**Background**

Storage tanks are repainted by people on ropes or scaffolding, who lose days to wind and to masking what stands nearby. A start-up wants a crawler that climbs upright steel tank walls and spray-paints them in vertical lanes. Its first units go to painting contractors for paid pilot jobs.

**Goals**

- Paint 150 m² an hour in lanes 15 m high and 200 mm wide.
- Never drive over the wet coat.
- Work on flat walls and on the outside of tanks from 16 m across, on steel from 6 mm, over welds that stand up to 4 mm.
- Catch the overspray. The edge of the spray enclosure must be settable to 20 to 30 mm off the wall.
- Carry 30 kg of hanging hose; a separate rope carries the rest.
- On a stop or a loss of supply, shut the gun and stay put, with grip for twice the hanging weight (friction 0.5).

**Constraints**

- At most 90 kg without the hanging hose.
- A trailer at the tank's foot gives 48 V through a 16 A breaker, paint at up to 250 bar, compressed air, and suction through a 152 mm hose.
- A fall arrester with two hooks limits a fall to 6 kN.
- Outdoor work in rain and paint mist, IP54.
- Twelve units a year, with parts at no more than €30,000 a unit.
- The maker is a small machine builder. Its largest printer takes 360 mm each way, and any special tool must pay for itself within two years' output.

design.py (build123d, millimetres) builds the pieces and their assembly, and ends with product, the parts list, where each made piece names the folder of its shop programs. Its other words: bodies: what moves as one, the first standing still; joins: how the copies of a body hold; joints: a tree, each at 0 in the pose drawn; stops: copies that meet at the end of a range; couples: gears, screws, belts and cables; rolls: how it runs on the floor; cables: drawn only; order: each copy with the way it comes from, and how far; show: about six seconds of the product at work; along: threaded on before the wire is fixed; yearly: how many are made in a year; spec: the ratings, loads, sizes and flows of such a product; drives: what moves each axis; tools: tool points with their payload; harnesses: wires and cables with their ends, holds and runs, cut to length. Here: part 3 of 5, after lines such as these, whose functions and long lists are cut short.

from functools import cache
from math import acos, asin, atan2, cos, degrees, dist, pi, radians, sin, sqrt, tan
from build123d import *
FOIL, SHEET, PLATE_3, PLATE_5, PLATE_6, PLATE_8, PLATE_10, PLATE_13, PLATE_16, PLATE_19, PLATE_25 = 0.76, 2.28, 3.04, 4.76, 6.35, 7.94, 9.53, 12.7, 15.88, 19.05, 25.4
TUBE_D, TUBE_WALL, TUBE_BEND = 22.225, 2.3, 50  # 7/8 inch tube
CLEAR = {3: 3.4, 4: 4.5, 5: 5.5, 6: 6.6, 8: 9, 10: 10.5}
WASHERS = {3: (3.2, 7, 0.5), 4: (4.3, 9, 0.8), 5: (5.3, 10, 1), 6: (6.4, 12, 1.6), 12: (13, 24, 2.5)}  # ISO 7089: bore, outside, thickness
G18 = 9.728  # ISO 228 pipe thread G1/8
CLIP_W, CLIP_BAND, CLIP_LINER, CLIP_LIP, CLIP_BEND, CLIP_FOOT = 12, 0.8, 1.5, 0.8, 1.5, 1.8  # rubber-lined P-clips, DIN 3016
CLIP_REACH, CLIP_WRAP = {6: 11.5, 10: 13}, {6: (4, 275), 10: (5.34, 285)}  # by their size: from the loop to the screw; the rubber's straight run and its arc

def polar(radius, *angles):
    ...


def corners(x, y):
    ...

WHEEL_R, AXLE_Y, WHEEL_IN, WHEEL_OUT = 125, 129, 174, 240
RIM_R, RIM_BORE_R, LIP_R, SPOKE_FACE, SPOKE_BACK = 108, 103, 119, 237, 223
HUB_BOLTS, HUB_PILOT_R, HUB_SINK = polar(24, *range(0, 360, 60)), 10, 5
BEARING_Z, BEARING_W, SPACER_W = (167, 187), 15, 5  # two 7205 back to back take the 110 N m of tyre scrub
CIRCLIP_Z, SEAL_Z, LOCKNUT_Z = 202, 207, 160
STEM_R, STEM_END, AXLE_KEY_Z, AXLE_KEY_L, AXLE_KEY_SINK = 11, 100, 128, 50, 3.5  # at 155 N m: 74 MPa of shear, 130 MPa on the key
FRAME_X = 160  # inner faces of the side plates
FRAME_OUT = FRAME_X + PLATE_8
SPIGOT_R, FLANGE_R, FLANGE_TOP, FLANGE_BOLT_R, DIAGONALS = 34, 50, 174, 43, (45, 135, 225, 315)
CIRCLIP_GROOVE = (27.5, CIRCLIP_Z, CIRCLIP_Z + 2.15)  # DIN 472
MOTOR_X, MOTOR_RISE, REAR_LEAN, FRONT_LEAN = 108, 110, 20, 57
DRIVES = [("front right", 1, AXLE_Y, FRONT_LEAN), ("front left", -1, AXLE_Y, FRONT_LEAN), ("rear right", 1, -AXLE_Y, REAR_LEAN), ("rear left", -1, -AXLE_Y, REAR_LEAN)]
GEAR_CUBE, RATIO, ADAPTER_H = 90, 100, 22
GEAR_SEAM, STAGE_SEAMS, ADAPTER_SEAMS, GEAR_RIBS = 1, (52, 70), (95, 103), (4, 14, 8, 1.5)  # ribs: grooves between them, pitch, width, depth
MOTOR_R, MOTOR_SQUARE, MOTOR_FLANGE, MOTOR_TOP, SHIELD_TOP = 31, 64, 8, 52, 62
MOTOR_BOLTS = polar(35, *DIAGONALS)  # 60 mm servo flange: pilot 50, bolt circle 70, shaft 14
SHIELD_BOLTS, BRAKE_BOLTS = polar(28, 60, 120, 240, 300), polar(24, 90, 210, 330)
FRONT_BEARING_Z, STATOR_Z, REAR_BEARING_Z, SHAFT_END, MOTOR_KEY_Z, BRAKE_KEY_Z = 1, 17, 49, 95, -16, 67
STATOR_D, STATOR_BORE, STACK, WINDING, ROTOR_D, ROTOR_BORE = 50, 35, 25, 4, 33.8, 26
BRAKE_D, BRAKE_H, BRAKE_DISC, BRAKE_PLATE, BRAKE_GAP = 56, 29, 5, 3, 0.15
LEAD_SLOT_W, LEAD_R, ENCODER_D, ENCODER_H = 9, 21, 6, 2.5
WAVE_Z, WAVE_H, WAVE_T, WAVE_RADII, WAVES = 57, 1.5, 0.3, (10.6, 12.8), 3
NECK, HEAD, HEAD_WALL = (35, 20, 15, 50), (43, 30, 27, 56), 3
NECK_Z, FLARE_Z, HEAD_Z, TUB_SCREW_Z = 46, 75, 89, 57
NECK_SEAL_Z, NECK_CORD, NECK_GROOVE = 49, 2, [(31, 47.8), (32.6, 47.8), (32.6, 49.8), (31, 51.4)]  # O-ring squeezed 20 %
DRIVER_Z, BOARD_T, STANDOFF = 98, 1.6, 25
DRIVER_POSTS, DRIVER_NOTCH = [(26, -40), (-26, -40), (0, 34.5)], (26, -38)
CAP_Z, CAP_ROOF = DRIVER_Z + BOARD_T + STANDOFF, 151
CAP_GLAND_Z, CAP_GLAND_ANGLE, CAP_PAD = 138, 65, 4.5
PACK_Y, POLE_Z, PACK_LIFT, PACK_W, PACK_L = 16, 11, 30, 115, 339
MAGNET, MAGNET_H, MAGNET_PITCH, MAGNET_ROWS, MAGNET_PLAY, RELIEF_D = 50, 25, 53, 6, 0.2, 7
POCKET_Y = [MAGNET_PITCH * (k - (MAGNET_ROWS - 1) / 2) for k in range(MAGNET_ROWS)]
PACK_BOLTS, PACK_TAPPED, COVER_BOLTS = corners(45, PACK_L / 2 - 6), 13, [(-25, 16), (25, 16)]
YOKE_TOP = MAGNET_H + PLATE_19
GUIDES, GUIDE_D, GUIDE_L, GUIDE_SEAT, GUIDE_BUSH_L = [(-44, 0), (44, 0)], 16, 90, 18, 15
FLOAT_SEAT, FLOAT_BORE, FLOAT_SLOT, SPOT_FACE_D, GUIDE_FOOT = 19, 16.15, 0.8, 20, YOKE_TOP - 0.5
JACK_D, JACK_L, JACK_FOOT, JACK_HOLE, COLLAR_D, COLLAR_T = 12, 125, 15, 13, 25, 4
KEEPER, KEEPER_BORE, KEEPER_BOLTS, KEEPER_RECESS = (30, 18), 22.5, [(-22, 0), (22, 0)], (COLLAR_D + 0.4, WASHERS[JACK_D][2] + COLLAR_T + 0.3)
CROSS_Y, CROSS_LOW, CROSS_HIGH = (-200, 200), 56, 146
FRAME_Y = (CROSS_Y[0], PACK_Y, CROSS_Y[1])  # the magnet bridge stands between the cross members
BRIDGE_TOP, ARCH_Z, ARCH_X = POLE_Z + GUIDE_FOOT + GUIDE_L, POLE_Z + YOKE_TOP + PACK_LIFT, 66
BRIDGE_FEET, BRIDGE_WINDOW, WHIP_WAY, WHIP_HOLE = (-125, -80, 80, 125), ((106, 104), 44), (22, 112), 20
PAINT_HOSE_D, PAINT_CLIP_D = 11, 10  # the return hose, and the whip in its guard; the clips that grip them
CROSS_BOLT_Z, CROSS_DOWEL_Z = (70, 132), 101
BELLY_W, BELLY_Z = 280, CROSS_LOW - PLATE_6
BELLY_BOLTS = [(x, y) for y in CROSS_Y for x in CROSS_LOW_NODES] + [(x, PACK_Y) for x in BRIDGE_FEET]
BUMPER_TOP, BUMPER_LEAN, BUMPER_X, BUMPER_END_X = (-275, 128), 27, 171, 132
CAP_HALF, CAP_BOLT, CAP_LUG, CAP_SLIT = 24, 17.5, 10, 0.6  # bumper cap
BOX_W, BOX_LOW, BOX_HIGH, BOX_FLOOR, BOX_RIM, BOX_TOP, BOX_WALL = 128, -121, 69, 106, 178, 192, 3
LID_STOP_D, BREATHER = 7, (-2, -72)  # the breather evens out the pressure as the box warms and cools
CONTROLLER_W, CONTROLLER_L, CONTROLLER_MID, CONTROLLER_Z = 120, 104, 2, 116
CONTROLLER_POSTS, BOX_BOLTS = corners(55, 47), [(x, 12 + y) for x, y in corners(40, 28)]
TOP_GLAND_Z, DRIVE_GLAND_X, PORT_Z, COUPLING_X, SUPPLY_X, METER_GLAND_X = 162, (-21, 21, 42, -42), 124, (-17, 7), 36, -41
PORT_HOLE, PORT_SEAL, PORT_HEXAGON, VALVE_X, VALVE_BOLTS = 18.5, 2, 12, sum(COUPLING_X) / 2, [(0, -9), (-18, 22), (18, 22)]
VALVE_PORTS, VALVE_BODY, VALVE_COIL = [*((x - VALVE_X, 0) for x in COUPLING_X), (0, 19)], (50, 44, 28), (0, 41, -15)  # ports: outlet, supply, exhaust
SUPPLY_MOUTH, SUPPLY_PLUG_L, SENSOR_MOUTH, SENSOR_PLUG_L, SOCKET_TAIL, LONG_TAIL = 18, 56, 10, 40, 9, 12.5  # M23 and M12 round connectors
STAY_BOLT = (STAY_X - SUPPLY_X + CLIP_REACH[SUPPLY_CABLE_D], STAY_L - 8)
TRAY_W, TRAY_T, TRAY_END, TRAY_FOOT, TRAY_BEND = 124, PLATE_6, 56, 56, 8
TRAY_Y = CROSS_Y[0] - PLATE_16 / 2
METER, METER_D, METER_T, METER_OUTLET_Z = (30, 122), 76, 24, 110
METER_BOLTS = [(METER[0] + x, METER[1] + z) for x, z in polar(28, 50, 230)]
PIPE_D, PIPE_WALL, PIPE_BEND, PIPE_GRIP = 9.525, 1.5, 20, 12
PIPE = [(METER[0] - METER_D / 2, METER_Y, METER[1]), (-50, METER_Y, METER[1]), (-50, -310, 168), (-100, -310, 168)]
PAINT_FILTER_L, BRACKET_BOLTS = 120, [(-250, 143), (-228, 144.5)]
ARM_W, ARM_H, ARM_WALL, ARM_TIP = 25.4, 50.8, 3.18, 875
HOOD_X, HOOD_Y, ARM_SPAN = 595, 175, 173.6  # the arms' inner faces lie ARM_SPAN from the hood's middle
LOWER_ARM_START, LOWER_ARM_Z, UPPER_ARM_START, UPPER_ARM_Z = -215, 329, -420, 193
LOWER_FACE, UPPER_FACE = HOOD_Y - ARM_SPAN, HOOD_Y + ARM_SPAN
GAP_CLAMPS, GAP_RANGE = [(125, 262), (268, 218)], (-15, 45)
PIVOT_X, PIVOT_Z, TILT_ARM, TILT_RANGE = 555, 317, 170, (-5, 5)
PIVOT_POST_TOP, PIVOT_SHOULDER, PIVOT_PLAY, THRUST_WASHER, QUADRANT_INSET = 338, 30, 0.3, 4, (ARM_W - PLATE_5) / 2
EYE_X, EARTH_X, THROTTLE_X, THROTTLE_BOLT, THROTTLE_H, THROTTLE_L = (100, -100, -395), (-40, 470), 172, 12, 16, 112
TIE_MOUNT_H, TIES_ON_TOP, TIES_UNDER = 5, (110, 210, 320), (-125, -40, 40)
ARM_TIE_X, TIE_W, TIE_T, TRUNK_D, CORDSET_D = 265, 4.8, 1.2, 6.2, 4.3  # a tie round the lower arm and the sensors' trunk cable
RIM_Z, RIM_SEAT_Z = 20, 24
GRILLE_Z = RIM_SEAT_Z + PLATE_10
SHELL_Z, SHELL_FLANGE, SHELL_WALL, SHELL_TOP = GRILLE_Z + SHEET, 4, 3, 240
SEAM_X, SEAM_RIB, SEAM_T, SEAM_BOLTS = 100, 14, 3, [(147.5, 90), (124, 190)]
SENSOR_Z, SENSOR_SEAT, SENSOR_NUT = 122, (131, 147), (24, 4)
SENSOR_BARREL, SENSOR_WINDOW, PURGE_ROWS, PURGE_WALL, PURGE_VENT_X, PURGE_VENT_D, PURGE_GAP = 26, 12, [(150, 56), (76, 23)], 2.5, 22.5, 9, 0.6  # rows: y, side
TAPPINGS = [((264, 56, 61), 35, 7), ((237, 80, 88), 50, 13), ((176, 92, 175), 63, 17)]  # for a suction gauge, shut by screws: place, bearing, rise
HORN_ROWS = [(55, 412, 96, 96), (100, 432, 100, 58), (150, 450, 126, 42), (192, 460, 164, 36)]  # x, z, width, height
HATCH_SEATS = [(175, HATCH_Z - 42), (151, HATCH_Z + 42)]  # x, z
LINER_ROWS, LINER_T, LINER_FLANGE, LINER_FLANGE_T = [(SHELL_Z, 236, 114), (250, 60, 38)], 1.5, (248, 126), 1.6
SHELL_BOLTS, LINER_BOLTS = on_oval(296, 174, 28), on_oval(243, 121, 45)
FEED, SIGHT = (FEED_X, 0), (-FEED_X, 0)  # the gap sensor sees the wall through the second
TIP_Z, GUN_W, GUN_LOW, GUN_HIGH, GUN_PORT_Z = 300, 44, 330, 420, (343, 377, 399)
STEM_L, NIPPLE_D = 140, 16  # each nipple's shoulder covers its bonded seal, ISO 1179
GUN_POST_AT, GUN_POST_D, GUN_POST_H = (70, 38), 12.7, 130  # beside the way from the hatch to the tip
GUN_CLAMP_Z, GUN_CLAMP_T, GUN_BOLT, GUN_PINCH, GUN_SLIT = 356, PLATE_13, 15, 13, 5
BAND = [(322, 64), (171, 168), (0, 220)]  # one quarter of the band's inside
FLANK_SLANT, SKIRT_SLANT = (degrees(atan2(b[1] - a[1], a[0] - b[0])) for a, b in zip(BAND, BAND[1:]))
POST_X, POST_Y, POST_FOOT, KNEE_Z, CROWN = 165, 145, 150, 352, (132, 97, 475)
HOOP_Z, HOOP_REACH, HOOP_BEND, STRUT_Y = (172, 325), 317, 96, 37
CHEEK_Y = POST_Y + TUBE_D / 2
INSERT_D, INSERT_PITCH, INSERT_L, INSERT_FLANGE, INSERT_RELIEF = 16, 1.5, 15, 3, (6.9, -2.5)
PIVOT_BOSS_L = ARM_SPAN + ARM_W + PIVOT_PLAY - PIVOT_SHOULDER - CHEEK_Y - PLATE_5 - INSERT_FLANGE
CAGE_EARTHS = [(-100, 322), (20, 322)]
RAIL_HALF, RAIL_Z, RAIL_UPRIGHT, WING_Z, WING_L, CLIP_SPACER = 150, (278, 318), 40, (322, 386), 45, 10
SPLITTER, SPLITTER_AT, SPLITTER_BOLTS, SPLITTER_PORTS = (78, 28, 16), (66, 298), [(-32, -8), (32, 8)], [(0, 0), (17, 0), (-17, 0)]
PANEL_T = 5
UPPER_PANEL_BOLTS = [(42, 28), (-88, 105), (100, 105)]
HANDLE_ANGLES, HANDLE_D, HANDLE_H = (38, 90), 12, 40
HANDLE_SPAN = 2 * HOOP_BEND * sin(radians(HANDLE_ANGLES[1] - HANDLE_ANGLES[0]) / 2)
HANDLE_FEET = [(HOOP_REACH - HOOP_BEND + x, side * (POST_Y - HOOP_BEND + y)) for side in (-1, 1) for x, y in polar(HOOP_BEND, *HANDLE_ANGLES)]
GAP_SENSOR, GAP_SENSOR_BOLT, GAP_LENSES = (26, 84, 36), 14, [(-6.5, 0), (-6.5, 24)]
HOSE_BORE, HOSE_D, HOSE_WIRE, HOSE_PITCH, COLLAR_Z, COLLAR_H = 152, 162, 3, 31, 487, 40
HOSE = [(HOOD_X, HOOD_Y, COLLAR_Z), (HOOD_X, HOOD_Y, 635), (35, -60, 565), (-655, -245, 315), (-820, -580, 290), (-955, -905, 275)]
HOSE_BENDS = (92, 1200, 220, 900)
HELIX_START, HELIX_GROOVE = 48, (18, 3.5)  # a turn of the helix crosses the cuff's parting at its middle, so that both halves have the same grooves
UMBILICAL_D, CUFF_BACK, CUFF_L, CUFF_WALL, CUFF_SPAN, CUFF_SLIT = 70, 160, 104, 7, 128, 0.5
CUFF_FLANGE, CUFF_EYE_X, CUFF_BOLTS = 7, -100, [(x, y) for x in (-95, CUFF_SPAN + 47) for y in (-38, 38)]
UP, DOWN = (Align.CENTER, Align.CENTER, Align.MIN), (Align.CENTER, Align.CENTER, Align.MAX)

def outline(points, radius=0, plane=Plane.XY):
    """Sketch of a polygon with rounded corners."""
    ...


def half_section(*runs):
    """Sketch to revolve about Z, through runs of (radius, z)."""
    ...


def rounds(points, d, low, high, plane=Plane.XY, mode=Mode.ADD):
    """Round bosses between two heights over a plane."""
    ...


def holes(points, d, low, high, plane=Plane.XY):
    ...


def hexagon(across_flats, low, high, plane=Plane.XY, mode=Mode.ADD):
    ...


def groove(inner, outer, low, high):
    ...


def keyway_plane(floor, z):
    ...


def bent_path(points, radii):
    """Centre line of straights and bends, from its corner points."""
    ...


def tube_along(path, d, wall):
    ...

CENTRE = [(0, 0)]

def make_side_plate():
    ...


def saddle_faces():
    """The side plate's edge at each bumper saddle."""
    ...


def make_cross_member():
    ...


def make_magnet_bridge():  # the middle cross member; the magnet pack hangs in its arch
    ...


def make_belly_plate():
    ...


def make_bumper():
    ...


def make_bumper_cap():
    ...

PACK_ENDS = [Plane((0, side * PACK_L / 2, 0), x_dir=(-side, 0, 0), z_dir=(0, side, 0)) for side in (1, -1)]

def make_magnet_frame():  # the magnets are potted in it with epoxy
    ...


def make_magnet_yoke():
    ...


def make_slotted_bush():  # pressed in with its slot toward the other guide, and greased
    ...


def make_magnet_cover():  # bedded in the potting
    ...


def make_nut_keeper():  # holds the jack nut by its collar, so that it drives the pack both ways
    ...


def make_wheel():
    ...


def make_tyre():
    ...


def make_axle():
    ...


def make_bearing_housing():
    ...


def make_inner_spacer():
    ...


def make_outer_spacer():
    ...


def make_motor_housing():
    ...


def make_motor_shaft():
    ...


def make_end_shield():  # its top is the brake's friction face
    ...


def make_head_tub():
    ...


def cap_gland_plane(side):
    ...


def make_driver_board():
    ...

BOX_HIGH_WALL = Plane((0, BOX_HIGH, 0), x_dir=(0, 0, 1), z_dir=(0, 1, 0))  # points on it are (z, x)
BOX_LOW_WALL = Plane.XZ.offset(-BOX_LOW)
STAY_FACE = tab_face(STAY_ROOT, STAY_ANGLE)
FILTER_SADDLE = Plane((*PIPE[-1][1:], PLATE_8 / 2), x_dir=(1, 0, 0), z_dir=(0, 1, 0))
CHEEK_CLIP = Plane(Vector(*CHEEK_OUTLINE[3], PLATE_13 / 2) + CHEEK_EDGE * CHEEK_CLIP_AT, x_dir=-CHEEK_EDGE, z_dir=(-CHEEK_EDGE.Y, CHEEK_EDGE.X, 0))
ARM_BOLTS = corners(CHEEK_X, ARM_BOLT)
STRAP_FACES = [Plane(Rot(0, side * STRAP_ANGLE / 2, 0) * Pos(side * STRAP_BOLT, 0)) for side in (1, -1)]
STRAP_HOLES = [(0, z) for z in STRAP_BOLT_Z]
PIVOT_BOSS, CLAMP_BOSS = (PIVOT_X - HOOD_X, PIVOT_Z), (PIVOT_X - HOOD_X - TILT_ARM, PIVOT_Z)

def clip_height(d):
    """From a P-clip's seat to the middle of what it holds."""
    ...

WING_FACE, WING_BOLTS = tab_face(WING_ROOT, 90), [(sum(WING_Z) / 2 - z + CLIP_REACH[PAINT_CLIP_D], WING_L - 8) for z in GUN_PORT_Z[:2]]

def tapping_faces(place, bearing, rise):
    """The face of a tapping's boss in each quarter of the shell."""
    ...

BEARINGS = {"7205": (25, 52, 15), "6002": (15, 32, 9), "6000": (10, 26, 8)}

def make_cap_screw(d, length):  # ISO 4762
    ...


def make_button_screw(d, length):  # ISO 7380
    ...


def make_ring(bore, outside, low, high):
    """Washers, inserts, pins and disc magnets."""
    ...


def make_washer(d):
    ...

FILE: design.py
@cache
def make_neck_seal():
    with BuildPart() as ring:
        Torus(MOTOR_R + NECK_CORD / 2, NECK_CORD / 2)
    return ring.part


@cache
def make_inner_ring(size):
    bore, outside, width = BEARINGS[size]
    with BuildPart() as ring:
        add(make_ring(bore, bore + 0.32 * (outside - bore), 0, width))
        groove(bore / 2 + 0.16 * (outside - bore) - 0.5, outside, width / 2 - 0.3, width / 2 + 0.3)  # raceway
    return ring.part


@cache
def make_outer_ring(size):
    bore, outside, width = BEARINGS[size]
    with BuildPart() as ring:
        add(make_ring(bore + 0.32 * (outside - bore) + 0.4, outside, 0, width))
        add(make_ring(bore + 0.32 * (outside - bore) - 0.9, outside, width / 2 - 0.25, width / 2 + 0.25))  # row of balls
    return ring.part


@cache
def make_wave_spring():  # drawn 0.15 into the ring and the shoulder that it presses on
    swing, (inner, outer) = (WAVE_H - WAVE_T) / 2 + 0.15, WAVE_RADII
    rails = [Edge.make_spline([Vector(*polar(r, a)[0], (WAVE_H + side * WAVE_T) / 2 + swing * cos(radians(WAVES * a))) for a in range(0, 360, 10)], periodic=True, parameters=list(range(37)))
             for r, side in ((inner, -1), (outer, -1), (outer, 1), (inner, 1))]
    with BuildPart() as spring:
        add(Solid(Shell([Face.make_surface_from_curves(a, b) for a, b in zip(rails, rails[1:] + rails[:1])])))
    return spring.part


@cache
def make_key(width, length):  # DIN 6885 A
    with BuildPart() as key:
        with BuildSketch():
            SlotOverall(length, width)
        extrude(amount=width)
    return key.part


@cache
def make_circlip():
    with BuildPart() as ring:
        with BuildSketch():
            Circle(CIRCLIP_GROOVE[0])
            with Locations((0, -0.9)):
                Circle(23.7, mode=Mode.SUBTRACT)
            with Locations((-6.3, -23), (6.3, -23)):
                Circle(3)
                Circle(1.25, mode=Mode.SUBTRACT)
            Rectangle(7.6, 40, align=(Align.CENTER, Align.MAX), mode=Mode.SUBTRACT)
        extrude(amount=2)
    return ring.part


@cache
def make_axle_seal():  # the air side is up
    with BuildPart() as seal:
        revolve(half_section([(30.2, 7), (31, 6.3), (31, 0.7), (30.2, 0), (28, 0), (28, 5), (22.1, 5), (22.5, 0.8), (21.6, 0.4), (20, 2), (21.4, 5), (20, 6.4), (21.5, 7)]), Axis.Z)
    return seal.part


@cache
def make_axle_locknut():  # KM5
    with BuildPart() as nut:
        revolve(half_section([(12.505, 0), (19, 0), (19, 5), (16, 7), (12.505, 7)]), Axis.Z)
        with PolarLocations(19, 4):
            Box(4, 5, 20, mode=Mode.SUBTRACT)
    return nut.part


GEAR_INPUT = Plane((0, 0, MOTOR_X), x_dir=(0, 1, 0), z_dir=(1, 0, 0))

@cache
def make_gearbox_case():
    with BuildPart() as case:
        with Locations((0, 0, MOTOR_X)):
            Box(GEAR_CUBE, GEAR_CUBE, GEAR_CUBE)
        chamfer(case.edges(), 7)
        rounds(CENTRE, 2 * FLANGE_R, MOTOR_X + GEAR_CUBE / 2 - 9, FRAME_X)
        rounds(CENTRE, 2 * SPIGOT_R - 0.04, FRAME_X, FRAME_X + 3)
        chamfer(case.edges().group_by(Axis.Z)[-1], 0.6)
        rounds(CENTRE, 2 * MOTOR_R, GEAR_CUBE / 2, MOTOR_RISE - ADAPTER_H, GEAR_INPUT)  # two planetary stages
        extrude(outline(corners(MOTOR_SQUARE / 2, MOTOR_SQUARE / 2), 8, GEAR_INPUT.offset(MOTOR_RISE - ADAPTER_H)), ADAPTER_H)
        with BuildSketch(*[GEAR_INPUT.offset(z) for z in STAGE_SEAMS]):
            Circle(MOTOR_R + GEAR_SEAM)
            Circle(MOTOR_R - GEAR_SEAM, mode=Mode.SUBTRACT)
        with BuildSketch(*[GEAR_INPUT.offset(z) for z in ADAPTER_SEAMS]):
            Rectangle(MOTOR_SQUARE + GEAR_SEAM, MOTOR_SQUARE + GEAR_SEAM)
            RectangleRounded(MOTOR_SQUARE - 2 * GEAR_SEAM, MOTOR_SQUARE - 2 * GEAR_SEAM, 8 - GEAR_SEAM, mode=Mode.SUBTRACT)
        extrude(amount=GEAR_SEAM, mode=Mode.SUBTRACT)
        grooves, pitch, wide, deep = GEAR_RIBS
        with Locations(*[(0, side * GEAR_CUBE / 2, MOTOR_X + pitch * (k - (grooves - 1) / 2)) for side in (1, -1) for k in range(grooves)]):
            Box(GEAR_CUBE - 26, 2 * deep, wide, mode=Mode.SUBTRACT)
        holes(CENTRE, 40, 80, 155.1)
        holes(CENTRE, 30, 155, 157)
        holes(CENTRE, 44, 157, FRAME_X + 3)
        holes(polar(FLANGE_BOLT_R, *DIAGONALS), 6, FRAME_X - 14, FRAME_X)
        holes(CENTRE, 30, 0, MOTOR_RISE, GEAR_INPUT)
        holes(CENTRE, 50, MOTOR_RISE - 4, MOTOR_RISE, GEAR_INPUT)
        holes(MOTOR_BOLTS, 4, MOTOR_RISE - 11, MOTOR_RISE, GEAR_INPUT)
    return case.part


@cache
def make_gearbox_output():
    with BuildPart() as sleeve:
        rounds(CENTRE, 39.9, 80.1, 155)
        holes(CENTRE, 2 * STEM_R, STEM_END - 2, 155)
        with Locations((0, 0, STEM_END - 2)):
            Box(6.02, STEM_R + 2.8, 60, align=(Align.CENTER, Align.MIN, Align.MIN), mode=Mode.SUBTRACT)
    return sleeve.part


@cache
def make_gearbox_input():
    with BuildPart() as sleeve:
        rounds(CENTRE, 29.9, 20.5 - MOTOR_RISE, -5)
        holes(CENTRE, 14, -30, -5)
        with Locations((0, 0, -30)):
            Box(5.02, 9.3, 30, align=(Align.CENTER, Align.MIN, Align.MIN), mode=Mode.SUBTRACT)
    return sleeve.part


@cache
def make_stator():
    with BuildPart() as stack:
        rounds(CENTRE, STATOR_D, 0, STACK)
        holes(CENTRE, STATOR_BORE, 0, STACK)
        with PolarLocations(STATOR_BORE / 2, 18):
            Box(2.4, 1.2, STACK, align=UP, mode=Mode.SUBTRACT)
    return stack.part


@cache
def make_windings():
    with BuildPart() as windings:
        for low in (-WINDING, STACK):
            rounds(CENTRE, STATOR_D - 3.2, low, low + WINDING)
            holes(CENTRE, STATOR_BORE + 2.6, low, low + WINDING)
        ends = windings.edges().filter_by(GeomType.CIRCLE).group_by(Axis.Z)
        chamfer(ends[0] + ends[-1], 0.3 * WINDING)
    return windings.part


@cache
def make_rotor():
    with BuildPart() as rotor:
        rounds(CENTRE, ROTOR_D, -2, STACK + 2)
        holes(CENTRE, ROTOR_BORE, -2, STACK + 2)
        with PolarLocations(ROTOR_D / 2, 20):
            Box(4.3, 0.5, 4 * STACK, mode=Mode.SUBTRACT)
    return rotor.part


@cache
def make_brake_body():
    low = BRAKE_DISC + BRAKE_PLATE + BRAKE_GAP
    with BuildPart() as body:
        rounds(CENTRE, BRAKE_D, low, BRAKE_H)
        rounds(BRAKE_BOLTS, 5.5, 0, low)
        holes(CENTRE, 15, 0, BRAKE_H)
        holes(BRAKE_BOLTS, 3.2, 0, BRAKE_H)
    return body.part


@cache
def make_brake_plate():
    with BuildPart() as plate:
        rounds(CENTRE, BRAKE_D - 1, BRAKE_DISC, BRAKE_DISC + BRAKE_PLATE)
        holes(CENTRE, 15, 0, BRAKE_H)
        holes(BRAKE_BOLTS, 5.9, 0, BRAKE_H)
    return plate.part


@cache
def make_brake_disc():
    with BuildPart() as disc:
        rounds(CENTRE, 40.5, 0, BRAKE_DISC)
        rounds(CENTRE, 14, 0, 10)
        holes(CENTRE, 8, 0, 10)
        Box(2, 5, 10, align=(Align.CENTER, Align.MIN, Align.MIN), mode=Mode.SUBTRACT)
    return disc.part


@cache
def make_standoff():
    with BuildPart() as standoff:
        hexagon(5.5, 0, STANDOFF)
        rounds(CENTRE, 3, -6, 0)
        holes(CENTRE, 3, STANDOFF - 6, STANDOFF)
    return standoff.part


@cache
def make_magnet():
    with BuildPart() as block:
        Box(MAGNET, MAGNET, MAGNET_H, align=UP)
    return block.part


@cache
def make_guide_screw():  # ISO 7379; its head is the pack's lower stop
    r, top = GUIDE_D / 2 - 0.02, GUIDE_L
    with BuildPart() as screw:
        revolve(half_section([(0, -18), (5, -18), (6, -17), (6, -3.5), (4.7, -3.5), (4.7, 0), (r - 0.4, 0), (r, 0.4), (r, top), (12, top), (12, top + 10), (11, top + 11), (0, top + 11)]), Axis.Z)
        hexagon(8, top + 5, top + 11, mode=Mode.SUBTRACT)
    return screw.part


@cache
def make_jack_stud():  # DIN 6379, set in the yoke with high-strength locker
    with BuildPart() as stud:
        rounds(CENTRE, JACK_D, -JACK_FOOT, JACK_L - JACK_FOOT)
        chamfer(stud.edges().filter_by(GeomType.CIRCLE), 1)
    return stud.part


@cache
def make_jack_nut():  # DIN 6331, greased
    with BuildPart() as nut:
        hexagon(18, 0, 1.5 * JACK_D)
        rounds(CENTRE, COLLAR_D, 0, COLLAR_T)
        holes(CENTRE, JACK_D, 0, 1.5 * JACK_D)
    return nut.part


GLAND_H = 21


@cache
def make_gland(thread, across_flats, cable, tail=SOCKET_TAIL):
    with BuildPart() as gland:
        rounds(CENTRE, across_flats - 0.4, 0, GLAND_H)
        fillet(gland.edges().group_by(Axis.Z)[-1], 3)
        hexagon(across_flats, 0, 4)
        hexagon(across_flats, 8, 16)
        rounds(CENTRE, thread, -tail, 0)
        holes(CENTRE, cable, -tail, GLAND_H)
    return gland.part


@cache
def make_supply_socket():  # M23 x 1 outside, for the plug's ring nut
    with BuildPart() as body:
        hexagon(25, 0, 5)
        rounds(CENTRE, 23, 0, SUPPLY_MOUTH)
        rounds(CENTRE, 20, -LONG_TAIL, 0)
        holes(CENTRE, 19, SUPPLY_MOUTH - 12, SUPPLY_MOUTH)
    return body.part


@cache
def make_supply_plug():  # the socket's mouth is z = 0
    with BuildPart() as plug:
        revolve(half_section([(0, -11), (9.4, -11), (9.4, 0), (11.5, 0), (11.5, -8), (13.2, -8), (14, -7), (14, 8), (13.2, 9), (11, 9), (11, 12), (12.5, 13), (12.5, 38),
                              (10, 41), (10, SUPPLY_PLUG_L - 3), (7, SUPPLY_PLUG_L), (0, SUPPLY_PLUG_L)]), Axis.Z)
        hexagon(22, 43, 51)
    return plug.part


@cache
def make_sensor_socket():  # IEC 61076-2-101, M12 x 1 inside
    with BuildPart() as body:
        hexagon(19, 0, 3)
        rounds(CENTRE, 15, 0, SENSOR_MOUTH)
        rounds(CENTRE, 16, -SOCKET_TAIL, 0)
        holes(CENTRE, 12, SENSOR_MOUTH - 9, SENSOR_MOUTH)
    return body.part


@cache
def make_sensor_plug():  # the socket's mouth is z = 0
    with BuildPart() as plug:
        revolve(half_section([(0, -8), (6, -8), (6, 0), (7.5, 0), (7.5, 10), (6, 10), (6, 12), (7.2, 12), (7.2, 28), (4, SENSOR_PLUG_L), (0, SENSOR_PLUG_L)]), Axis.Z)
    return plug.part


@cache
def make_breather():
    with BuildPart() as plug:
        hexagon(17, 0, 7)
        rounds(CENTRE, 12, -8, 0)
        holes(CENTRE, 7, -8, 5.5)
        holes([(0, 3.5)], 3, -10, 10, Plane.XZ)
    return plug.part


@cache
def make_pilot_valve():  # its port face is z = 0, and is bedded on the box's wall in sealant
    with BuildPart() as valve:
        with Locations((0, 9)):
            Box(*VALVE_BODY, align=DOWN)
        with Locations(VALVE_COIL):
            Box(22, 20, 22)
        holes(VALVE_PORTS, G18, -10, 0)
        holes(VALVE_BOLTS, 4, -9, 0)
        outlet, _, exhaust = map(Vector, VALVE_PORTS)
        with BuildSketch(Plane.XY.offset(-10)):  # at rest the outlet is open to the exhaust
            SlotCenterPoint((outlet + exhaust) / 2, exhaust, 3)
        extrude(amount=-3, mode=Mode.SUBTRACT)
    return valve.part


@cache
def make_silencer():  # the air leaves through its porous cone
    with BuildPart() as silencer:
        revolve(half_section([(2.5, -8), (G18 / 2, -8), (G18 / 2, 0), (6, 0), (6, PORT_HEXAGON), (4.5, 26), (0, 26), (0, 24), (2.5, 24)]), Axis.Z)
        hexagon(15, 0, PORT_HEXAGON)
        holes(CENTRE, 5, 0, PORT_HEXAGON)
    return silencer.part


def make_bonded_seal():
    return make_ring(10.4, 16, -PORT_SEAL, 0)


@cache
def make_clip_band(d):  # what it holds runs along y, and its screw is at +x
    r, b, upper = d / 2 + CLIP_LINER + CLIP_BAND / 2, CLIP_BEND + CLIP_BAND / 2, CLIP_FOOT - CLIP_BAND / 2  # to the middle of the band
    fall = degrees(asin((clip_height(d) - upper - b) / (r + b)))
    knee, tip = (r + b) * cos(radians(fall)), CLIP_REACH[d] + CLIP_W / 2
    with BuildPart() as band:
        with BuildLine(Plane.XZ) as path:
            Line((tip, CLIP_BAND / 2), (0, CLIP_BAND / 2))
            CenterArc((0, clip_height(d)), r, -90, -270 - fall)
            CenterArc((knee, upper + b), b, 180 - fall, 90 + fall)
            Line((knee, upper), (tip, upper))
        with BuildSketch(Plane((tip, 0, CLIP_BAND / 2), x_dir=(0, 1, 0), z_dir=(-1, 0, 0))):
            Rectangle(CLIP_W, CLIP_BAND)
        sweep(path=path.line)
        holes([(CLIP_REACH[d], 0)], WASHERS[5][0], 0, CLIP_FOOT)
        fillet(band.edges().filter_by(Axis.Z).group_by(Axis.X)[-1], 0.4 * CLIP_W)
    return band.part


@cache
def make_clip_liner(d):
    (run, arc), high = CLIP_WRAP[d], CLIP_BAND + CLIP_LINER
    with BuildPart() as liner:
        with BuildSketch(Plane.YZ) as channel:  # grips the band's edges
            with Locations((0, (high - CLIP_LIP) / 2)):
                Rectangle(CLIP_W + 2.4, high + CLIP_LIP)
            with Locations((0, CLIP_BAND / 2)):
                Rectangle(CLIP_W + 0.1, CLIP_BAND + 0.1, mode=Mode.SUBTRACT)
            with Locations((0, -0.5)):
                Rectangle(CLIP_W - 4, 1.2, mode=Mode.SUBTRACT)
        extrude(amount=run)
        revolve(channel.sketch, Axis((0, 0, clip_height(d)), (0, 1, 0)), arc)
        split(bisect_by=Plane.XY)  # the screw presses the lips flat
    return liner.part


@cache
def make_clip_spacer():
    with BuildPart() as spacer:
        rounds(CENTRE, 10, 0, CLIP_SPACER)
        chamfer(spacer.edges().filter_by(GeomType.CIRCLE), 0.2)
        holes(CENTRE, WASHERS[5][0], 0, CLIP_SPACER)
        chamfer(spacer.edges().filter_by(GeomType.CIRCLE).sort_by(SortBy.RADIUS)[:2], 0.15)
    return spacer.part


@cache
def make_whip_grommet():  # slit, so that it goes on beside the hose's fittings
    bore, seat = PAINT_HOSE_D / 2, WHIP_HOLE / 2
    with BuildPart() as grommet:
        revolve(half_section([(bore, -12), (seat - 1, -12), (seat, -11), (seat, 0), (seat + 3, 0), (seat + 3, 2), (seat + 2, 3), (bore + 1.5, 3), (bore, 0)]), Axis.Z)
    return grommet.part


COUPLING_L = 72


@cache
def make_air_coupling():
    with BuildPart() as coupling:
        revolve(half_section([(2, -10), (G18 / 2, -10), (G18 / 2, 0), (7, 0), (7, PORT_HEXAGON + 1), (10.5, PORT_HEXAGON + 1), (10.5, 34), (8, 35), (8, 46), (9, 46), (9, 58), (6, 62),
                              (6, COUPLING_L), (2, COUPLING_L)]), Axis.Z)
        hexagon(15, 0, PORT_HEXAGON)
        holes(CENTRE, 4, 0, PORT_HEXAGON)
    return coupling.part


@cache
def make_flow_meter():  # its back is z = 0
    inlet, outlet = Plane((0, 0, METER_T / 2), z_dir=(-1, 0, 0)), [(0, METER_OUTLET_Z - METER[1])]
    with BuildPart() as meter:
        Cylinder(METER_D / 2, METER_T, align=UP)
        chamfer(meter.edges().group_by(Axis.Z)[-1], 2)
        hexagon(17, METER_D / 2 - 3, METER_D / 2 + PIPE_GRIP, inlet)
        rounds(outlet, 13, -32, 0)
        holes(CENTRE, PIPE_D, METER_D / 2, METER_D, inlet)
        holes(CENTRE, 6, 0, METER_D / 2, inlet)
        holes(CENTRE, 34, 8, 18)  # gear chamber
        holes(outlet, 6, -32, 10)
        holes([(x - METER[0], z - METER[1]) for x, z in METER_BOLTS], CLEAR[5], 0, METER_T)
    return meter.part


@cache
def make_paint_filter():
    with BuildPart() as body:
        rounds(CENTRE, TUBE_D, 0, 74)
        rounds(CENTRE, 14, 74, PAINT_FILTER_L)
        hexagon(24, 0, 20)
        hexagon(19, 78, 92)  # 1/4 inch NPSM swivel
        holes(CENTRE, PIPE_D, 0, PIPE_GRIP)
        holes(CENTRE, 6, 0, PAINT_FILTER_L)
    return body.part


@cache
def make_air_shutoff():  # its mounting face is z = 0
    with BuildPart() as valve:
        Box(42, 16, THROTTLE_H, align=DOWN)
        rounds([(0, -THROTTLE_H / 2)], 8, 8, 15, Plane.XZ)
        hexagon(22, 15, 27, Plane((0, 0, -THROTTLE_H / 2 + 3), x_dir=(1, 0, 0), z_dir=(0, -1, 0)))
        holes([(-THROTTLE_BOLT, 0), (THROTTLE_BOLT, 0)], CLEAR[3], -THROTTLE_H, 0)
        for low in (-21, 15):
            holes([(0, -THROTTLE_H / 2)], 5, low, low + 6, Plane.YZ)
    return valve.part


@cache
def make_shutoff_union():
    with BuildPart() as union:
        rounds(CENTRE, 11, 0, THROTTLE_L / 2 - 21)
        rounds(CENTRE, 5, -5, 0)
        holes(CENTRE, 2.4, -5, THROTTLE_L)
    return union.part


@cache
def make_tie_mount():
    with BuildPart() as mount:
        Box(19, 19, 1.5, align=UP)
        Box(10, 6, TIE_MOUNT_H, align=UP)
        with Locations((0, 0, 1.5)):
            Box(5.5, 6, 2.2, align=UP, mode=Mode.SUBTRACT)
    return mount.part


@cache
def make_arm_tie():
    over = (ARM_H + TRUNK_D) / 2
    lean = atan2(-TRUNK_D / 2, ARM_W / 2) + acos(TRUNK_D / dist((0, 0), (ARM_W, TRUNK_D)))
    x, z = TRUNK_D / 2 * cos(lean), over + TRUNK_D / 2 * sin(lean)
    with BuildPart() as strap:
        with BuildSketch(Plane.YZ) as loop:
            Polygon((-ARM_W / 2, -ARM_H / 2), (ARM_W / 2, -ARM_H / 2), (ARM_W / 2, ARM_H / 2), (x, z), (-x, z), (-ARM_W / 2, ARM_H / 2), align=None)
            with Locations((0, over)):
                Circle(TRUNK_D / 2)
            held = loop.face()
            offset(amount=TIE_T)
            add(held, mode=Mode.SUBTRACT)
        extrude(amount=TIE_W / 2, both=True)
        with Locations((0, 0, -ARM_H / 2)):
            Box(8, 8, 5.5, align=DOWN)  # head
    return strap.part


@cache
def make_clamp_lever():
    with BuildPart() as lever:
        for x, z, wide, high in ((0, 18, 5.7, 4.6), (19, 22, 5, 3.9), (41, 31, 5.9, 4.1), (63, 35, 6.3, 3.7)):
            with BuildSketch(Plane((x, 0, z), x_dir=(0, 1, 0), z_dir=(1, 0, 0))):
                Ellipse(wide, high)
        loft()
        revolve(half_section([(0, -25), (3.2, -25), (4, -24.2), (4, 0), (6.5, 0), (6.5, 6), (9.25, 6), (8.2, 24.5), (7, 26), (0, 26)]), Axis.Z)
    return lever.part


@cache
def make_eye_bolt():
    with BuildPart() as eye:
        revolve(half_section([(0, -45), (5, -45), (6, -44), (6, 0), (15, 0), (15, 4.5), (3.4, 10), (0, 10)]), Axis.Z)
        with Locations(Location((0, 0, 28), (90, 0, 0))):
            Torus(21, 6)
    return eye.part


@cache
def make_pivot_screw():  # ISO 7379
    top = PIVOT_SHOULDER
    with BuildPart() as screw:
        revolve(half_section([(0, -16), (4.1, -16), (5, -15.1), (5, -3), (3.95, -3), (3.95, 0), (5.6, 0), (6, 0.4), (6, top), (9, top), (9, top + 7.3), (8.3, top + 8), (0, top + 8)]), Axis.Z)
        hexagon(6, top + 3, top + 8, mode=Mode.SUBTRACT)
    return screw.part


@cache
def make_handle():
    half = HANDLE_SPAN / 2
    with BuildPart() as handle:
        tube_along(bent_path([(-half, 0, 0), (-half, 0, HANDLE_H), (half, 0, HANDLE_H), (half, 0, 0)], (16, 16)), HANDLE_D, 0)
        holes([(-half, 0), (half, 0)], 5, 0, 12)
    return handle.part


@cache
def make_spray_gun():
    with BuildPart() as gun:
        extrude(outline(corners(GUN_W / 2, GUN_W / 2), 2, Plane.XY.offset(GUN_LOW)), GUN_HIGH - GUN_LOW - 12)
        rounds(CENTRE, 38, GUN_HIGH - 12, GUN_HIGH)  # piston cap
        hexagon(27, GUN_LOW - 16, GUN_LOW)  # 7/8-14 nut of the tip guard
        rounds(CENTRE, 22, TIP_Z, GUN_LOW)
        rounds([(0, TIP_Z + 7)], 9, 0, 32, Plane.YZ)  # reversible tip, with its handle toward the hatch
        with Locations((36, 0, TIP_Z + 7)):
            Box(10, 5, 24)
        with Locations((0, -9, TIP_Z), (0, 9, TIP_Z)):
            Box(30, 4, 18, align=DOWN)  # guard
        holes(CENTRE, 2, TIP_Z, GUN_PORT_Z[1] + 1)
        holes([(0, z) for z in GUN_PORT_Z[:2]], 4, -GUN_W / 2, 2, Plane.YZ)
        holes([(0, z) for z in GUN_PORT_Z], G18, -GUN_W / 2, 10 - GUN_W / 2, Plane.YZ)
        holes([(y, GUN_CLAMP_Z + GUN_CLAMP_T / 2) for y in (-GUN_BOLT, GUN_BOLT)], 5, GUN_W / 2 - 13, GUN_W / 2, Plane.YZ)
    return gun.part


@cache
def make_gun_nipple():
    with BuildPart() as nipple:
        rounds(CENTRE, NIPPLE_D, 0, STEM_L - 10)
        rounds(CENTRE, G18, -10, 0)
        hexagon(14, STEM_L - 10, STEM_L)
        holes(CENTRE, 5, -10, STEM_L)
    return nipple.part


@cache
def make_sensor_splitter():  # its back is z = 0
    with BuildPart() as splitter:
        Box(*SPLITTER, align=UP)
        fillet(splitter.edges().filter_by(Axis.Z), 4)
        holes(SPLITTER_PORTS, 8, SPLITTER[2] - 7, SPLITTER[2])  # M8 sockets, IEC 61076-2-104
        holes(SPLITTER_BOLTS, CLEAR[4], 0, SPLITTER[2])
    return splitter.part


SPRAY_SENSOR_H = 20


@cache
def make_spray_sensor():
    with BuildPart() as sensor:
        revolve(half_section([(0, -SENSOR_BARREL), (9, -SENSOR_BARREL), (9, 0), (15, 0), (15, 6), (12, 6), (12, SPRAY_SENSOR_H - 2), (10, SPRAY_SENSOR_H), (0, SPRAY_SENSOR_H)]), Axis.Z)
        holes(CENTRE, 8, SPRAY_SENSOR_H - 7, SPRAY_SENSOR_H)  # M8 socket
    return sensor.part


@cache
def make_gap_sensor():
    with BuildPart() as sensor:
        Box(*GAP_SENSOR, align=(Align.MAX, Align.CENTER, Align.CENTER))
        chamfer(sensor.edges(), 1)
        holes([(-GAP_SENSOR_BOLT, 0), (GAP_SENSOR_BOLT, 0)], 4, -11, 0, Plane.YZ)
        holes(GAP_LENSES, 10, -GAP_SENSOR[2] / 2, 1 - GAP_SENSOR[2] / 2)  # laser and receiver
    return sensor.part


@cache
def make_hose_collar():
    outer = HOSE_D / 2 + 1.5
    with BuildPart() as collar:
        rounds(CENTRE, 2 * outer, 0, COLLAR_H)
        for low in (0, COLLAR_H - 4):  # rolled edges
            rounds(CENTRE, 2 * outer + 4, low, low + 4)
        rounds([(outer + 2, -18), (outer + 2, 18)], 12, 6, COLLAR_H - 6)  # trunnions
        rounds([(outer + 4, 13), (outer + 4, COLLAR_H - 13)], 6, -36, 26, Plane.XZ)  # draw bolts
        holes(CENTRE, HOSE_D - 0.4, 0, COLLAR_H)
    return collar.part


HOSE_PATH = bent_path(HOSE, HOSE_BENDS)
CUFF_WAY = (Vector(HOSE[3]) - Vector(HOSE[2])).normalized()
CUFF_ACROSS = CUFF_WAY.cross(Vector(0, -3, -2)).cross(CUFF_WAY).normalized()
CUFF = Plane(Vector(HOSE[3]) - CUFF_WAY * CUFF_BACK, x_dir=CUFF_ACROSS, z_dir=CUFF_ACROSS.cross(CUFF_WAY))  # its y runs down the hose
UMBILICAL_END = -150
UMBILICAL_PATH = bent_path([CUFF.from_local_coords((CUFF_SPAN, y, 0)) for y in (UMBILICAL_END, 115)] + [(-665, -620, 220), (-795, -910, 215)], (100, 900))


def wound_round(path, radius, start, pitch, phase=0, shift=0, per_turn=12):
    """Points of a helix round a bent centre line; a negative pitch winds it left-handed."""
    step, across, points = abs(pitch) / per_turn, Vector(0, 1, 0), []
    for k in range(int((path.length - start - 3) / step)):
        share = (start + k * step) / path.length
        way, angle = path % share, phase + 2 * pi * k * step / pitch
        across = (across - way * across.dot(way)).normalized()
        points.append(path @ share + way * shift + (across * cos(angle) + way.cross(across) * sin(angle)) * radius)
    return points


@cache
def make_suction_hose():
    with BuildPart() as hose:
        tube_along(HOSE_PATH, HOSE_D, (HOSE_D - HOSE_BORE) / 2)
    return hose.part


@cache
def make_hose_helix():  # unbroken, for it is also the hose's earth wire
    foot, crest = HOSE_D / 2 - 0.4, HOSE_D / 2 + HOSE_WIRE - 0.55
    rails = [wound_round(HOSE_PATH, r, HELIX_START, HOSE_PITCH, shift=shift) for r, shift in ((foot, -1.5), (crest, -1), (crest, 1), (foot, 1.5))]
    starts = range(0, len(rails[0]) - 12, 12)
    turns = [[Edge.make_spline(rail[k:k + 13], parameters=list(range(13))) for k in starts] for rail in rails]
    flanks = [Face.make_surface_from_curves(a, b) for one, other in zip(turns, turns[1:] + turns[:1]) for a, b in zip(one, other)]
    with BuildPart() as helix:
        add(Solid(Shell(flanks + [Face(Wire.make_polygon([rail[k] for rail in rails])) for k in (0, starts[-1] + 12)])))
    return helix.part


@cache
def make_umbilical():
    with BuildPart() as bundle:
        tube_along(UMBILICAL_PATH, UMBILICAL_D, 0)
    return bundle.part


# ================================================================ where the copies stand
def at(point, way):
    """A place whose z points that way."""
    return Plane(point, z_dir=way).location


def on(places, points, z=0, over=False):
    """Places at points of each given place; over turns them upside down."""
    return [p * Pos(x, y, z) * Rot(180 * over, 0, 0) for p in places for x, y in points]


def washered(places, d):
    """On top of the washers that lie at these places."""
    return on(places, CENTRE, WASHERS[d][2])


def flat(origin, along, up, outward, offset, thickness):
    """Place of a flat piece that lies offset from origin on the outward side."""
    plane = Plane(origin, x_dir=along, z_dir=Vector(along).cross(Vector(up)))
    return plane.offset(offset if plane.z_dir.dot(Vector(outward)) > 0 else -offset - thickness).location


SIDES, HERE = (1, -1), Location()
AXLES = [Plane((0, y, WHEEL_R), x_dir=(0, -sin(radians(lean)), cos(radians(lean))), z_dir=(side, 0, 0)).location for _, side, y, lean in DRIVES]
MOTORS = [Pos(side * MOTOR_X, y, WHEEL_R) * Rot(lean, 0, 0) * Pos(0, 0, MOTOR_RISE) for _, side, y, lean in DRIVES]
WHEELS = [a * Rot(0, 0, 10) for a in AXLES]
WHEEL_BEARINGS = [a * Pos(0, 0, z) for a in AXLES for z in BEARING_Z]
CAP_GLANDS = [m * cap_gland_plane(drive[1]).location for m, drive in zip(MOTORS, DRIVES)]
TUB_SEATS = [m * at((side * NECK[0], 0, TUB_SCREW_Z), (side, 0, 0)) for m in MOTORS for side in SIDES]
CAP_SEATS = on(MOTORS, DRIVER_POSTS, CAP_ROOF + HEAD_WALL)
SIDE_PLATES = [flat((0, 0, 0), (0, 1, 0), (0, 0, 1), (side, 0, 0), FRAME_X, PLATE_8) for side in SIDES]
BUMPERS = [Rot(0, 0, turn) * Pos(0, *BUMPER_TOP) * Rot(90 - BUMPER_LEAN, 0, 0) for turn in (0, 180)]
BUMPER_SADDLES = [plate * face.location for face in saddle_faces() for plate in SIDE_PLATES]
PACK, JACK = Pos(0, PACK_Y, POLE_Z), Pos(0, PACK_Y, BRIDGE_TOP)
WHIP_GROMMETS = [at((WHIP_WAY[0], PACK_Y + side * PLATE_25 / 2, WHIP_WAY[1]), (0, side, 0)) for side in SIDES]
BOX = Pos(0, -AXLE_Y, WHEEL_R) * Rot(REAR_LEAN, 0, 0)
CONTROLLER = BOX * Pos(0, CONTROLLER_MID, CONTROLLER_Z)
INLET = BOX * BOX_LOW_WALL.location
BOX_PORTS, STAY_SEAT = INLET * Pos(0, PORT_Z), INLET * STAY_FACE.location * Pos(*STAY_BOLT)
AIR_CLIP = STAY_SEAT * Pos(0, 0, CLIP_FOOT + WASHERS[5][2]) * Rot(0, 0, 180)
BOX_GLANDS = on([BOX * BOX_HIGH_WALL.location], [(TOP_GLAND_Z, x) for x in DRIVE_GLAND_X]) + [BOX_PORTS * Pos(METER_GLAND_X, 0, PLATE_5)]
GLAND_NUTS = [p * Pos(0, 0, -wall) * Rot(180, 0, 0) for places, wall in ((CAP_GLANDS, CAP_PAD + 0.5), (BOX_GLANDS[:4], BOX_WALL), (BOX_GLANDS[4:], BOX_WALL + PLATE_5)) for p in places]
SUPPLY_SOCKET, SENSOR_SOCKET = BOX_PORTS * Pos(SUPPLY_X, 0, PLATE_5), BOX * BOX_HIGH_WALL.location * Pos(TOP_GLAND_Z, 0)
BOX_SEATS, BOX_BREATHER = on([BOX], BOX_BOLTS, BOX_FLOOR + BOX_WALL), BOX * Pos(*BREATHER, BOX_FLOOR) * Rot(180, 0, 0)
PILOT_VALVE = BOX_PORTS * Pos(VALVE_X, 0, -BOX_WALL)
*COUPLINGS, EXHAUST = on([PILOT_VALVE], VALVE_PORTS, PORT_SEAL)
TRAY_FACE = Plane.XZ.offset(TRAY_T - TRAY_Y).location
PAINT_FILTER = at(PIPE[-1], (-1, 0, 0)) * Pos(0, 0, -PIPE_GRIP)
FILTER_BRACKET = Plane.YZ.offset(-FRAME_X).location
CAPPED_SADDLES = BUMPER_SADDLES + [FILTER_BRACKET * FILTER_SADDLE.location]
BOOM_CHEEKS = [flat((0, 0, 0), (0, 1, 0), (0, 0, 1), (side, 0, 0), FRAME_X - PLATE_13, PLATE_13) for side in SIDES]
LOWER_ARM, UPPER_ARM = Pos(0, LOWER_FACE - ARM_W / 2, LOWER_ARM_Z), Pos(0, UPPER_FACE + ARM_W / 2, UPPER_ARM_Z)
ARM_SEATS = [arm * at((x, side * ARM_W / 2, z), (0, side, 0)) for arm, side in ((LOWER_ARM, -1), (UPPER_ARM, 1)) for x, z in ARM_BOLTS]
GAP_STUDS = [Plane((side * (FRAME_X - PLATE_13), y, z), x_dir=(0, 0, 1), z_dir=(-side, 0, 0)).location for side in SIDES for y, z in GAP_CLAMPS]
TILT_STUD = Plane((PIVOT_X - TILT_ARM, UPPER_FACE + QUADRANT_INSET + PLATE_5, PIVOT_Z), x_dir=(0, 0, -1), z_dir=(0, 1, 0)).location
EYES = [Plane((x, UPPER_FACE + ARM_W, UPPER_ARM_Z), x_dir=(1, 0, 0), z_dir=(0, 1, 0)).location for x in EYE_X[:2]]
EYES += [Plane((EYE_X[2], UPPER_FACE, UPPER_ARM_Z), x_dir=(1, 0, 0), z_dir=(0, -1, 0)).location]
PIVOTS = [at((PIVOT_X, HOOD_Y + side * ARM_SPAN, PIVOT_Z), (0, side, 0)) for side in (-1, 1)]
SHUTOFF = LOWER_ARM * Pos(THROTTLE_X, 0, -ARM_H / 2)
EARTH_NUTS = on([UPPER_ARM], [(x, 0) for x in EARTH_X], ARM_H / 2)
UNIONS = [SHUTOFF * at((side * 21, 0, -THROTTLE_H / 2), (side, 0, 0)) for side in (-1, 1)]
TIE_MOUNTS = on([LOWER_ARM], [(x, 0) for x in TIES_ON_TOP], ARM_H / 2) + on([LOWER_ARM], [(x, 0) for x in TIES_UNDER], -ARM_H / 2, over=True)
HOOD = Pos(HOOD_X, HOOD_Y, 0)
HOOD_HALVES, QUARTERS = [HOOD, HOOD * Rot(0, 0, 180)], corners(1, 1)


def band_plates(start, end, quarters):
    return [HOOD * flat((i * start[0], j * start[1], RIM_Z), (i * (end[0] - start[0]), j * (end[1] - start[1]), 0), (0, 0, 1), (i, j, 0), 0, PLATE_3) for i, j in quarters]


def upright(offset, thickness=0):
    """On both sides of the cage, offset from the posts."""
    return [HOOD * flat((0, side * CHEEK_Y, 0), (1, 0, 0), (0, 0, 1), (0, side, 0), offset, thickness) for side in (-1, 1)]


def leaning(offset, thickness=0):
    """On both sides of the cage, offset from the arches' leaning legs."""
    return [HOOD * flat((0, side * POST_Y, KNEE_Z), (1, 0, 0), (0, side * (CROWN[1] - POST_Y), CROWN[2] - KNEE_Z), (0, side, 0), TUBE_D / 2 + offset, thickness) for side in (-1, 1)]


def outside(sides, points):
    return on(sides[:1], points) + on(sides[1:], points, over=True)


STRAPS = [HOOD * Pos(i * BAND[1][0], j * BAND[1][1], RIM_Z) * Rot(0, 0, 90 * (1 + j) - i * j * (FLANK_SLANT + SKIRT_SLANT) / 2) * Rot(90, 0, 0) for i, j in QUARTERS]
STRAP_SEATS = on([strap * face.location for strap in STRAPS for face in STRAP_FACES], STRAP_HOLES, PLATE_3)
EARTH_SEATS = on(EARTH_NUTS, CENTRE, 1) + outside(upright(PLATE_5), CAGE_EARTHS)[2:]
TAPPING_SEATS = [HOOD * face.location for tapping in TAPPINGS for face in tapping_faces(*tapping)]
SEAMS = [HOOD * at((i * (SEAM_X + SEAM_T), j * y, z), (i, 0, 0)) for i in SIDES for j in SIDES for y, z in SEAM_BOLTS]
SEAM_BACKS = on(SEAMS, CENTRE, -2 * SEAM_T, over=True)
LINER_SEATS = on([HOOD], LINER_BOLTS, SHELL_Z + LINER_FLANGE_T)

PIVOT_SEATS, CLAMP_SEAT = outside(upright(PLATE_5 + PIVOT_BOSS_L + INSERT_FLANGE), [PIVOT_BOSS]), outside(upright(PLATE_5), [CLAMP_BOSS])[1]
SPRAY_SENSORS = [h * at((0, -SENSOR_SEAT[1], SENSOR_Z), (0, -1, 0)) for h in HOOD_HALVES]
NIPPLES = [HOOD * at((-GUN_W / 2 - PORT_SEAL, 0, z), (-1, 0, 0)) for z in GUN_PORT_Z]
RAIL = HOOD * Plane((-POST_X - TUBE_D / 2, 0, 0), x_dir=(0, -1, 0), z_dir=(-1, 0, 0)).location
SPLITTER_SEAT = RAIL * Pos(*SPLITTER_AT, PLATE_5)
PAINT_CLIPS = [BOOM_CHEEKS[0] * CHEEK_CLIP.location, *on([RAIL * WING_FACE.location], WING_BOLTS, -PLATE_5 - CLIP_SPACER, over=True)]
CLIP_SEATS = on(PAINT_CLIPS + [AIR_CLIP, STAY_SEAT], CENTRE, CLIP_FOOT)
CLIP_LOOP = {d: Pos(-reach, 0, 0) for d, reach in CLIP_REACH.items()}
GUN_CLAMP = HOOD * Pos(*GUN_POST_AT, GUN_CLAMP_Z)
HORN = HOOD * Plane.YZ.offset(HORN_ROWS[-1][0]).location
HANDLES = [HOOD * Plane(((a[0] + b[0]) / 2, (a[1] + b[1]) / 2, HOOP_Z[1] + TUBE_D / 2), x_dir=(b[0] - a[0], b[1] - a[1], 0)).location for a, b in (HANDLE_FEET[:2], HANDLE_FEET[2:])]
GAP_SENSOR_SEAT = HOOD * Pos(HOOP_REACH - TUBE_D / 2, 0, HOOP_Z[1])
HANDLE_SEATS = on([HOOD], HANDLE_FEET, HOOP_Z[1] - TUBE_D / 2, over=True)
GAP_SCREW_SEATS = [GAP_SENSOR_SEAT * at((TUBE_D, side * GAP_SENSOR_BOLT, 0), (1, 0, 0)) for side in SIDES]
STUB = HOOD * Pos(*FEED, GRILLE_Z)
HATCH_INSERTS = [HOOD * at((x, 0, z), (1, 0, 0)) for x, z in HATCH_SEATS]
CUFF_SEATS = on([CUFF.location], CUFF_BOLTS, CUFF_FLANGE) + on([CUFF.location], CUFF_BOLTS, -CUFF_FLANGE, over=True)
UPPER_PANEL_SCREWS = outside(leaning(PLATE_5 + PANEL_T + SHEET), UPPER_PANEL_BOLTS)

if __name__ == "__main__":
    assembly = Compound(children=[
        *[p * make_side_plate() for p in SIDE_PLATES],  # Side plate
        *[Plane.XZ.offset(-y - PLATE_16 / 2).location * make_cross_member() for y in CROSS_Y],  # Cross member
        Plane.XZ.offset(-PACK_Y - PLATE_25 / 2).location * make_magnet_bridge(),  # Magnet bridge-1
        *[at((side * (FRAME_X - 9), y, CROSS_DOWEL_Z), (side, 0, 0)) * make_ring(0, 6, 0, 16) for side in SIDES for y in FRAME_Y],  # Frame dowel
        *[at((side * FRAME_OUT, y, z), (side, 0, 0)) * make_button_screw(8, 25) for side in SIDES for y in FRAME_Y for z in CROSS_BOLT_Z],  # Frame screw
        Pos(0, 0, BELLY_Z) * make_belly_plate(),  # Belly plate-1
        *[p * make_button_screw(6, 16) for p in on([HERE], BELLY_BOLTS, BELLY_Z, over=True)],  # Belly screw
        *[p * make_bumper() for p in BUMPERS],  # Bumper
        *[p * Plane.XZ.offset(-PLATE_8 / 2).location * make_bumper_cap() for p in CAPPED_SADDLES],  # Bumper cap
        *[p * make_cap_screw(4, 20) for p in on(CAPPED_SADDLES, [(-CAP_BOLT, 0), (CAP_BOLT, 0)], CAP_LUG)],  # Bumper screw
        PACK * Pos(0, 0, MAGNET_H) * make_magnet_yoke(),  # Magnet yoke-1
        PACK * make_magnet_frame(),  # Magnet frame-1
        *[p * make_magnet() for p in on([PACK], [(side * (MAGNET + MAGNET_PLAY) / 2, y) for y in POCKET_Y for side in SIDES])],  # Magnet
        PACK * make_magnet_cover(),  # Magnet cover-1
        *[p * make_button_screw(4, 8) for p in on([PACK * end.location for end in PACK_ENDS], COVER_BOLTS, FOIL)],  # Cover screw
        *[p * make_cap_screw(5, 30) for p in on([PACK], PACK_BOLTS, YOKE_TOP)],  # Pack screw
        *[p * make_ring(GUIDE_D + 0.05, GUIDE_SEAT + 0.05, 0, GUIDE_BUSH_L) for z in (-GUIDE_BUSH_L - 1, ARCH_Z - BRIDGE_TOP + 1) for p in on([JACK], GUIDES[1:], z)],  # Guide bush
        *[p * make_slotted_bush() for p in on([JACK], GUIDES[:1], -1, over=True) + on([JACK], GUIDES[:1], ARCH_Z - BRIDGE_TOP + 1)],  # Slotted bush
        *[p * make_whip_grommet() for p in WHIP_GROMMETS],  # Whip grommet
        *[p * make_guide_screw() for p in on([PACK], GUIDES, GUIDE_FOOT)],  # Guide screw
        PACK * Pos(0, 0, YOKE_TOP) * make_jack_stud(),  # Jack stud-1
        JACK * make_washer(JACK_D),  # Jack washer-1
        *[p * make_jack_nut() for p in washered([JACK], JACK_D)],  # Jack nut
        JACK * make_nut_keeper(),  # Nut keeper-1
        *[p * make_button_screw(5, 20) for p in on([JACK], KEEPER_BOLTS, PLATE_10)],  # Keeper screw
        *[p * make_wheel() for p in WHEELS],  # Wheel
        *[p * make_tyre() for p in WHEELS],  # Tyre
        *[p * make_cap_screw(6, 16) for p in on(WHEELS, HUB_BOLTS, SPOKE_FACE - HUB_SINK)],  # Wheel screw
        *[p * make_axle() for p in WHEELS],  # Axle
        *[p * keyway_plane(STEM_R - AXLE_KEY_SINK, AXLE_KEY_Z).location * make_key(6, AXLE_KEY_L) for p in WHEELS],  # Axle key
        *[p * make_axle_locknut() for p in on(WHEELS, CENTRE, LOCKNUT_Z)],  # Axle locknut
        *[p * make_inner_ring("7205") for p in WHEEL_BEARINGS],  # Wheel bearing inner
        *[p * make_outer_ring("7205") for p in WHEEL_BEARINGS],  # Wheel bearing outer
        *[p * make_inner_spacer() for p in on(AXLES, CENTRE, BEARING_Z[0] + BEARING_W)],  # Inner spacer
        *[p * make_outer_spacer() for p in on(AXLES, CENTRE, BEARING_Z[0] + BEARING_W)],  # Outer spacer
        *[p * make_circlip() for p in on(AXLES, CENTRE, CIRCLIP_Z)],  # Circlip
        *[p * make_axle_seal() for p in on(AXLES, CENTRE, SEAL_Z)],  # Axle seal
        *[p * make_bearing_housing() for p in AXLES],  # Bearing housing
        *[p * make_cap_screw(6, 25) for p in on(AXLES, polar(FLANGE_BOLT_R, *DIAGONALS), FLANGE_TOP)],  # Gearbox screw
        *[p * make_gearbox_case() for p in AXLES],  # Gearbox case
        *[p * make_gearbox_output() for p in WHEELS],  # Gearbox output
        *[p * make_gearbox_input() for p in MOTORS],  # Gearbox input
        *[p * make_motor_housing() for p in MOTORS],  # Motor housing
        *[p * make_cap_screw(4, 16) for p in on(MOTORS, MOTOR_BOLTS, MOTOR_FLANGE)],  # Motor screw
        *[p * make_stator() for p in on(MOTORS, CENTRE, STATOR_Z)],  # Stator
        *[p * make_windings() for p in on(MOTORS, CENTRE, STATOR_Z)],  # Windings
        *[p * make_rotor() for p in on(MOTORS, CENTRE, STATOR_Z)],  # Rotor
        *[p * make_motor_shaft() for p in MOTORS],  # Motor shaft
        *[p * keyway_plane(4, MOTOR_KEY_Z).location * make_key(5, 16) for p in MOTORS],  # Motor key
        *[p * keyway_plane(2.8, BRAKE_KEY_Z).location * make_key(2, 8) for p in MOTORS],  # Brake key
        *[p * make_inner_ring("6002") for p in on(MOTORS, CENTRE, FRONT_BEARING_Z)],  # Front bearing inner
        *[p * make_outer_ring("6002") for p in on(MOTORS, CENTRE, FRONT_BEARING_Z)],  # Front bearing outer
        *[p * make_inner_ring("6000") for p in on(MOTORS, CENTRE, REAR_BEARING_Z)],  # Rear bearing inner
        *[p * make_outer_ring("6000") for p in on(MOTORS, CENTRE, REAR_BEARING_Z)],  # Rear bearing outer
        *[p * make_wave_spring() for p in on(MOTORS, CENTRE, WAVE_Z)],  # Wave spring
        *[p * make_end_shield() for p in MOTORS],  # End shield
        *[p * make_cap_screw(3, 16) for p in on(MOTORS, SHIELD_BOLTS, SHIELD_TOP)],  # Shield screw
        *[p * make_brake_body() for p in on(MOTORS, CENTRE, SHIELD_TOP)],  # Brake body
        *[p * make_brake_plate() for p in on(MOTORS, CENTRE, SHIELD_TOP)],  # Brake plate
        *[p * make_brake_disc() for p in on(MOTORS, CENTRE, SHIELD_TOP)],  # Brake disc
        *[p * make_cap_screw(3, 35) for p in on(MOTORS, BRAKE_BOLTS, SHIELD_TOP + BRAKE_H)],  # Brake screw
        *[p * make_ring(0, ENCODER_D, -ENCODER_H, 0) for p in on(MOTORS, CENTRE, SHAFT_END)],  # Encoder magnet
        *[p * make_head_tub() for p in MOTORS],  # Head tub
        *[p * make_neck_seal() for p in on(MOTORS, CENTRE, NECK_SEAL_Z)],  # Neck seal
        *[p * make_washer(4) for p in TUB_SEATS],  # Tub washer
        *[p * make_button_screw(4, 10) for p in washered(TUB_SEATS, 4)],  # Tub screw
        *[p * make_ring(3, 4, -6, 0) for p in on(MOTORS, DRIVER_POSTS, DRIVER_Z)],  # Tub insert
        *[p * make_driver_board() for p in on(MOTORS, CENTRE, DRIVER_Z)],  # Driver board
        *[p * make_standoff() for p in on(MOTORS, DRIVER_POSTS, DRIVER_Z + BOARD_T)],  # Standoff
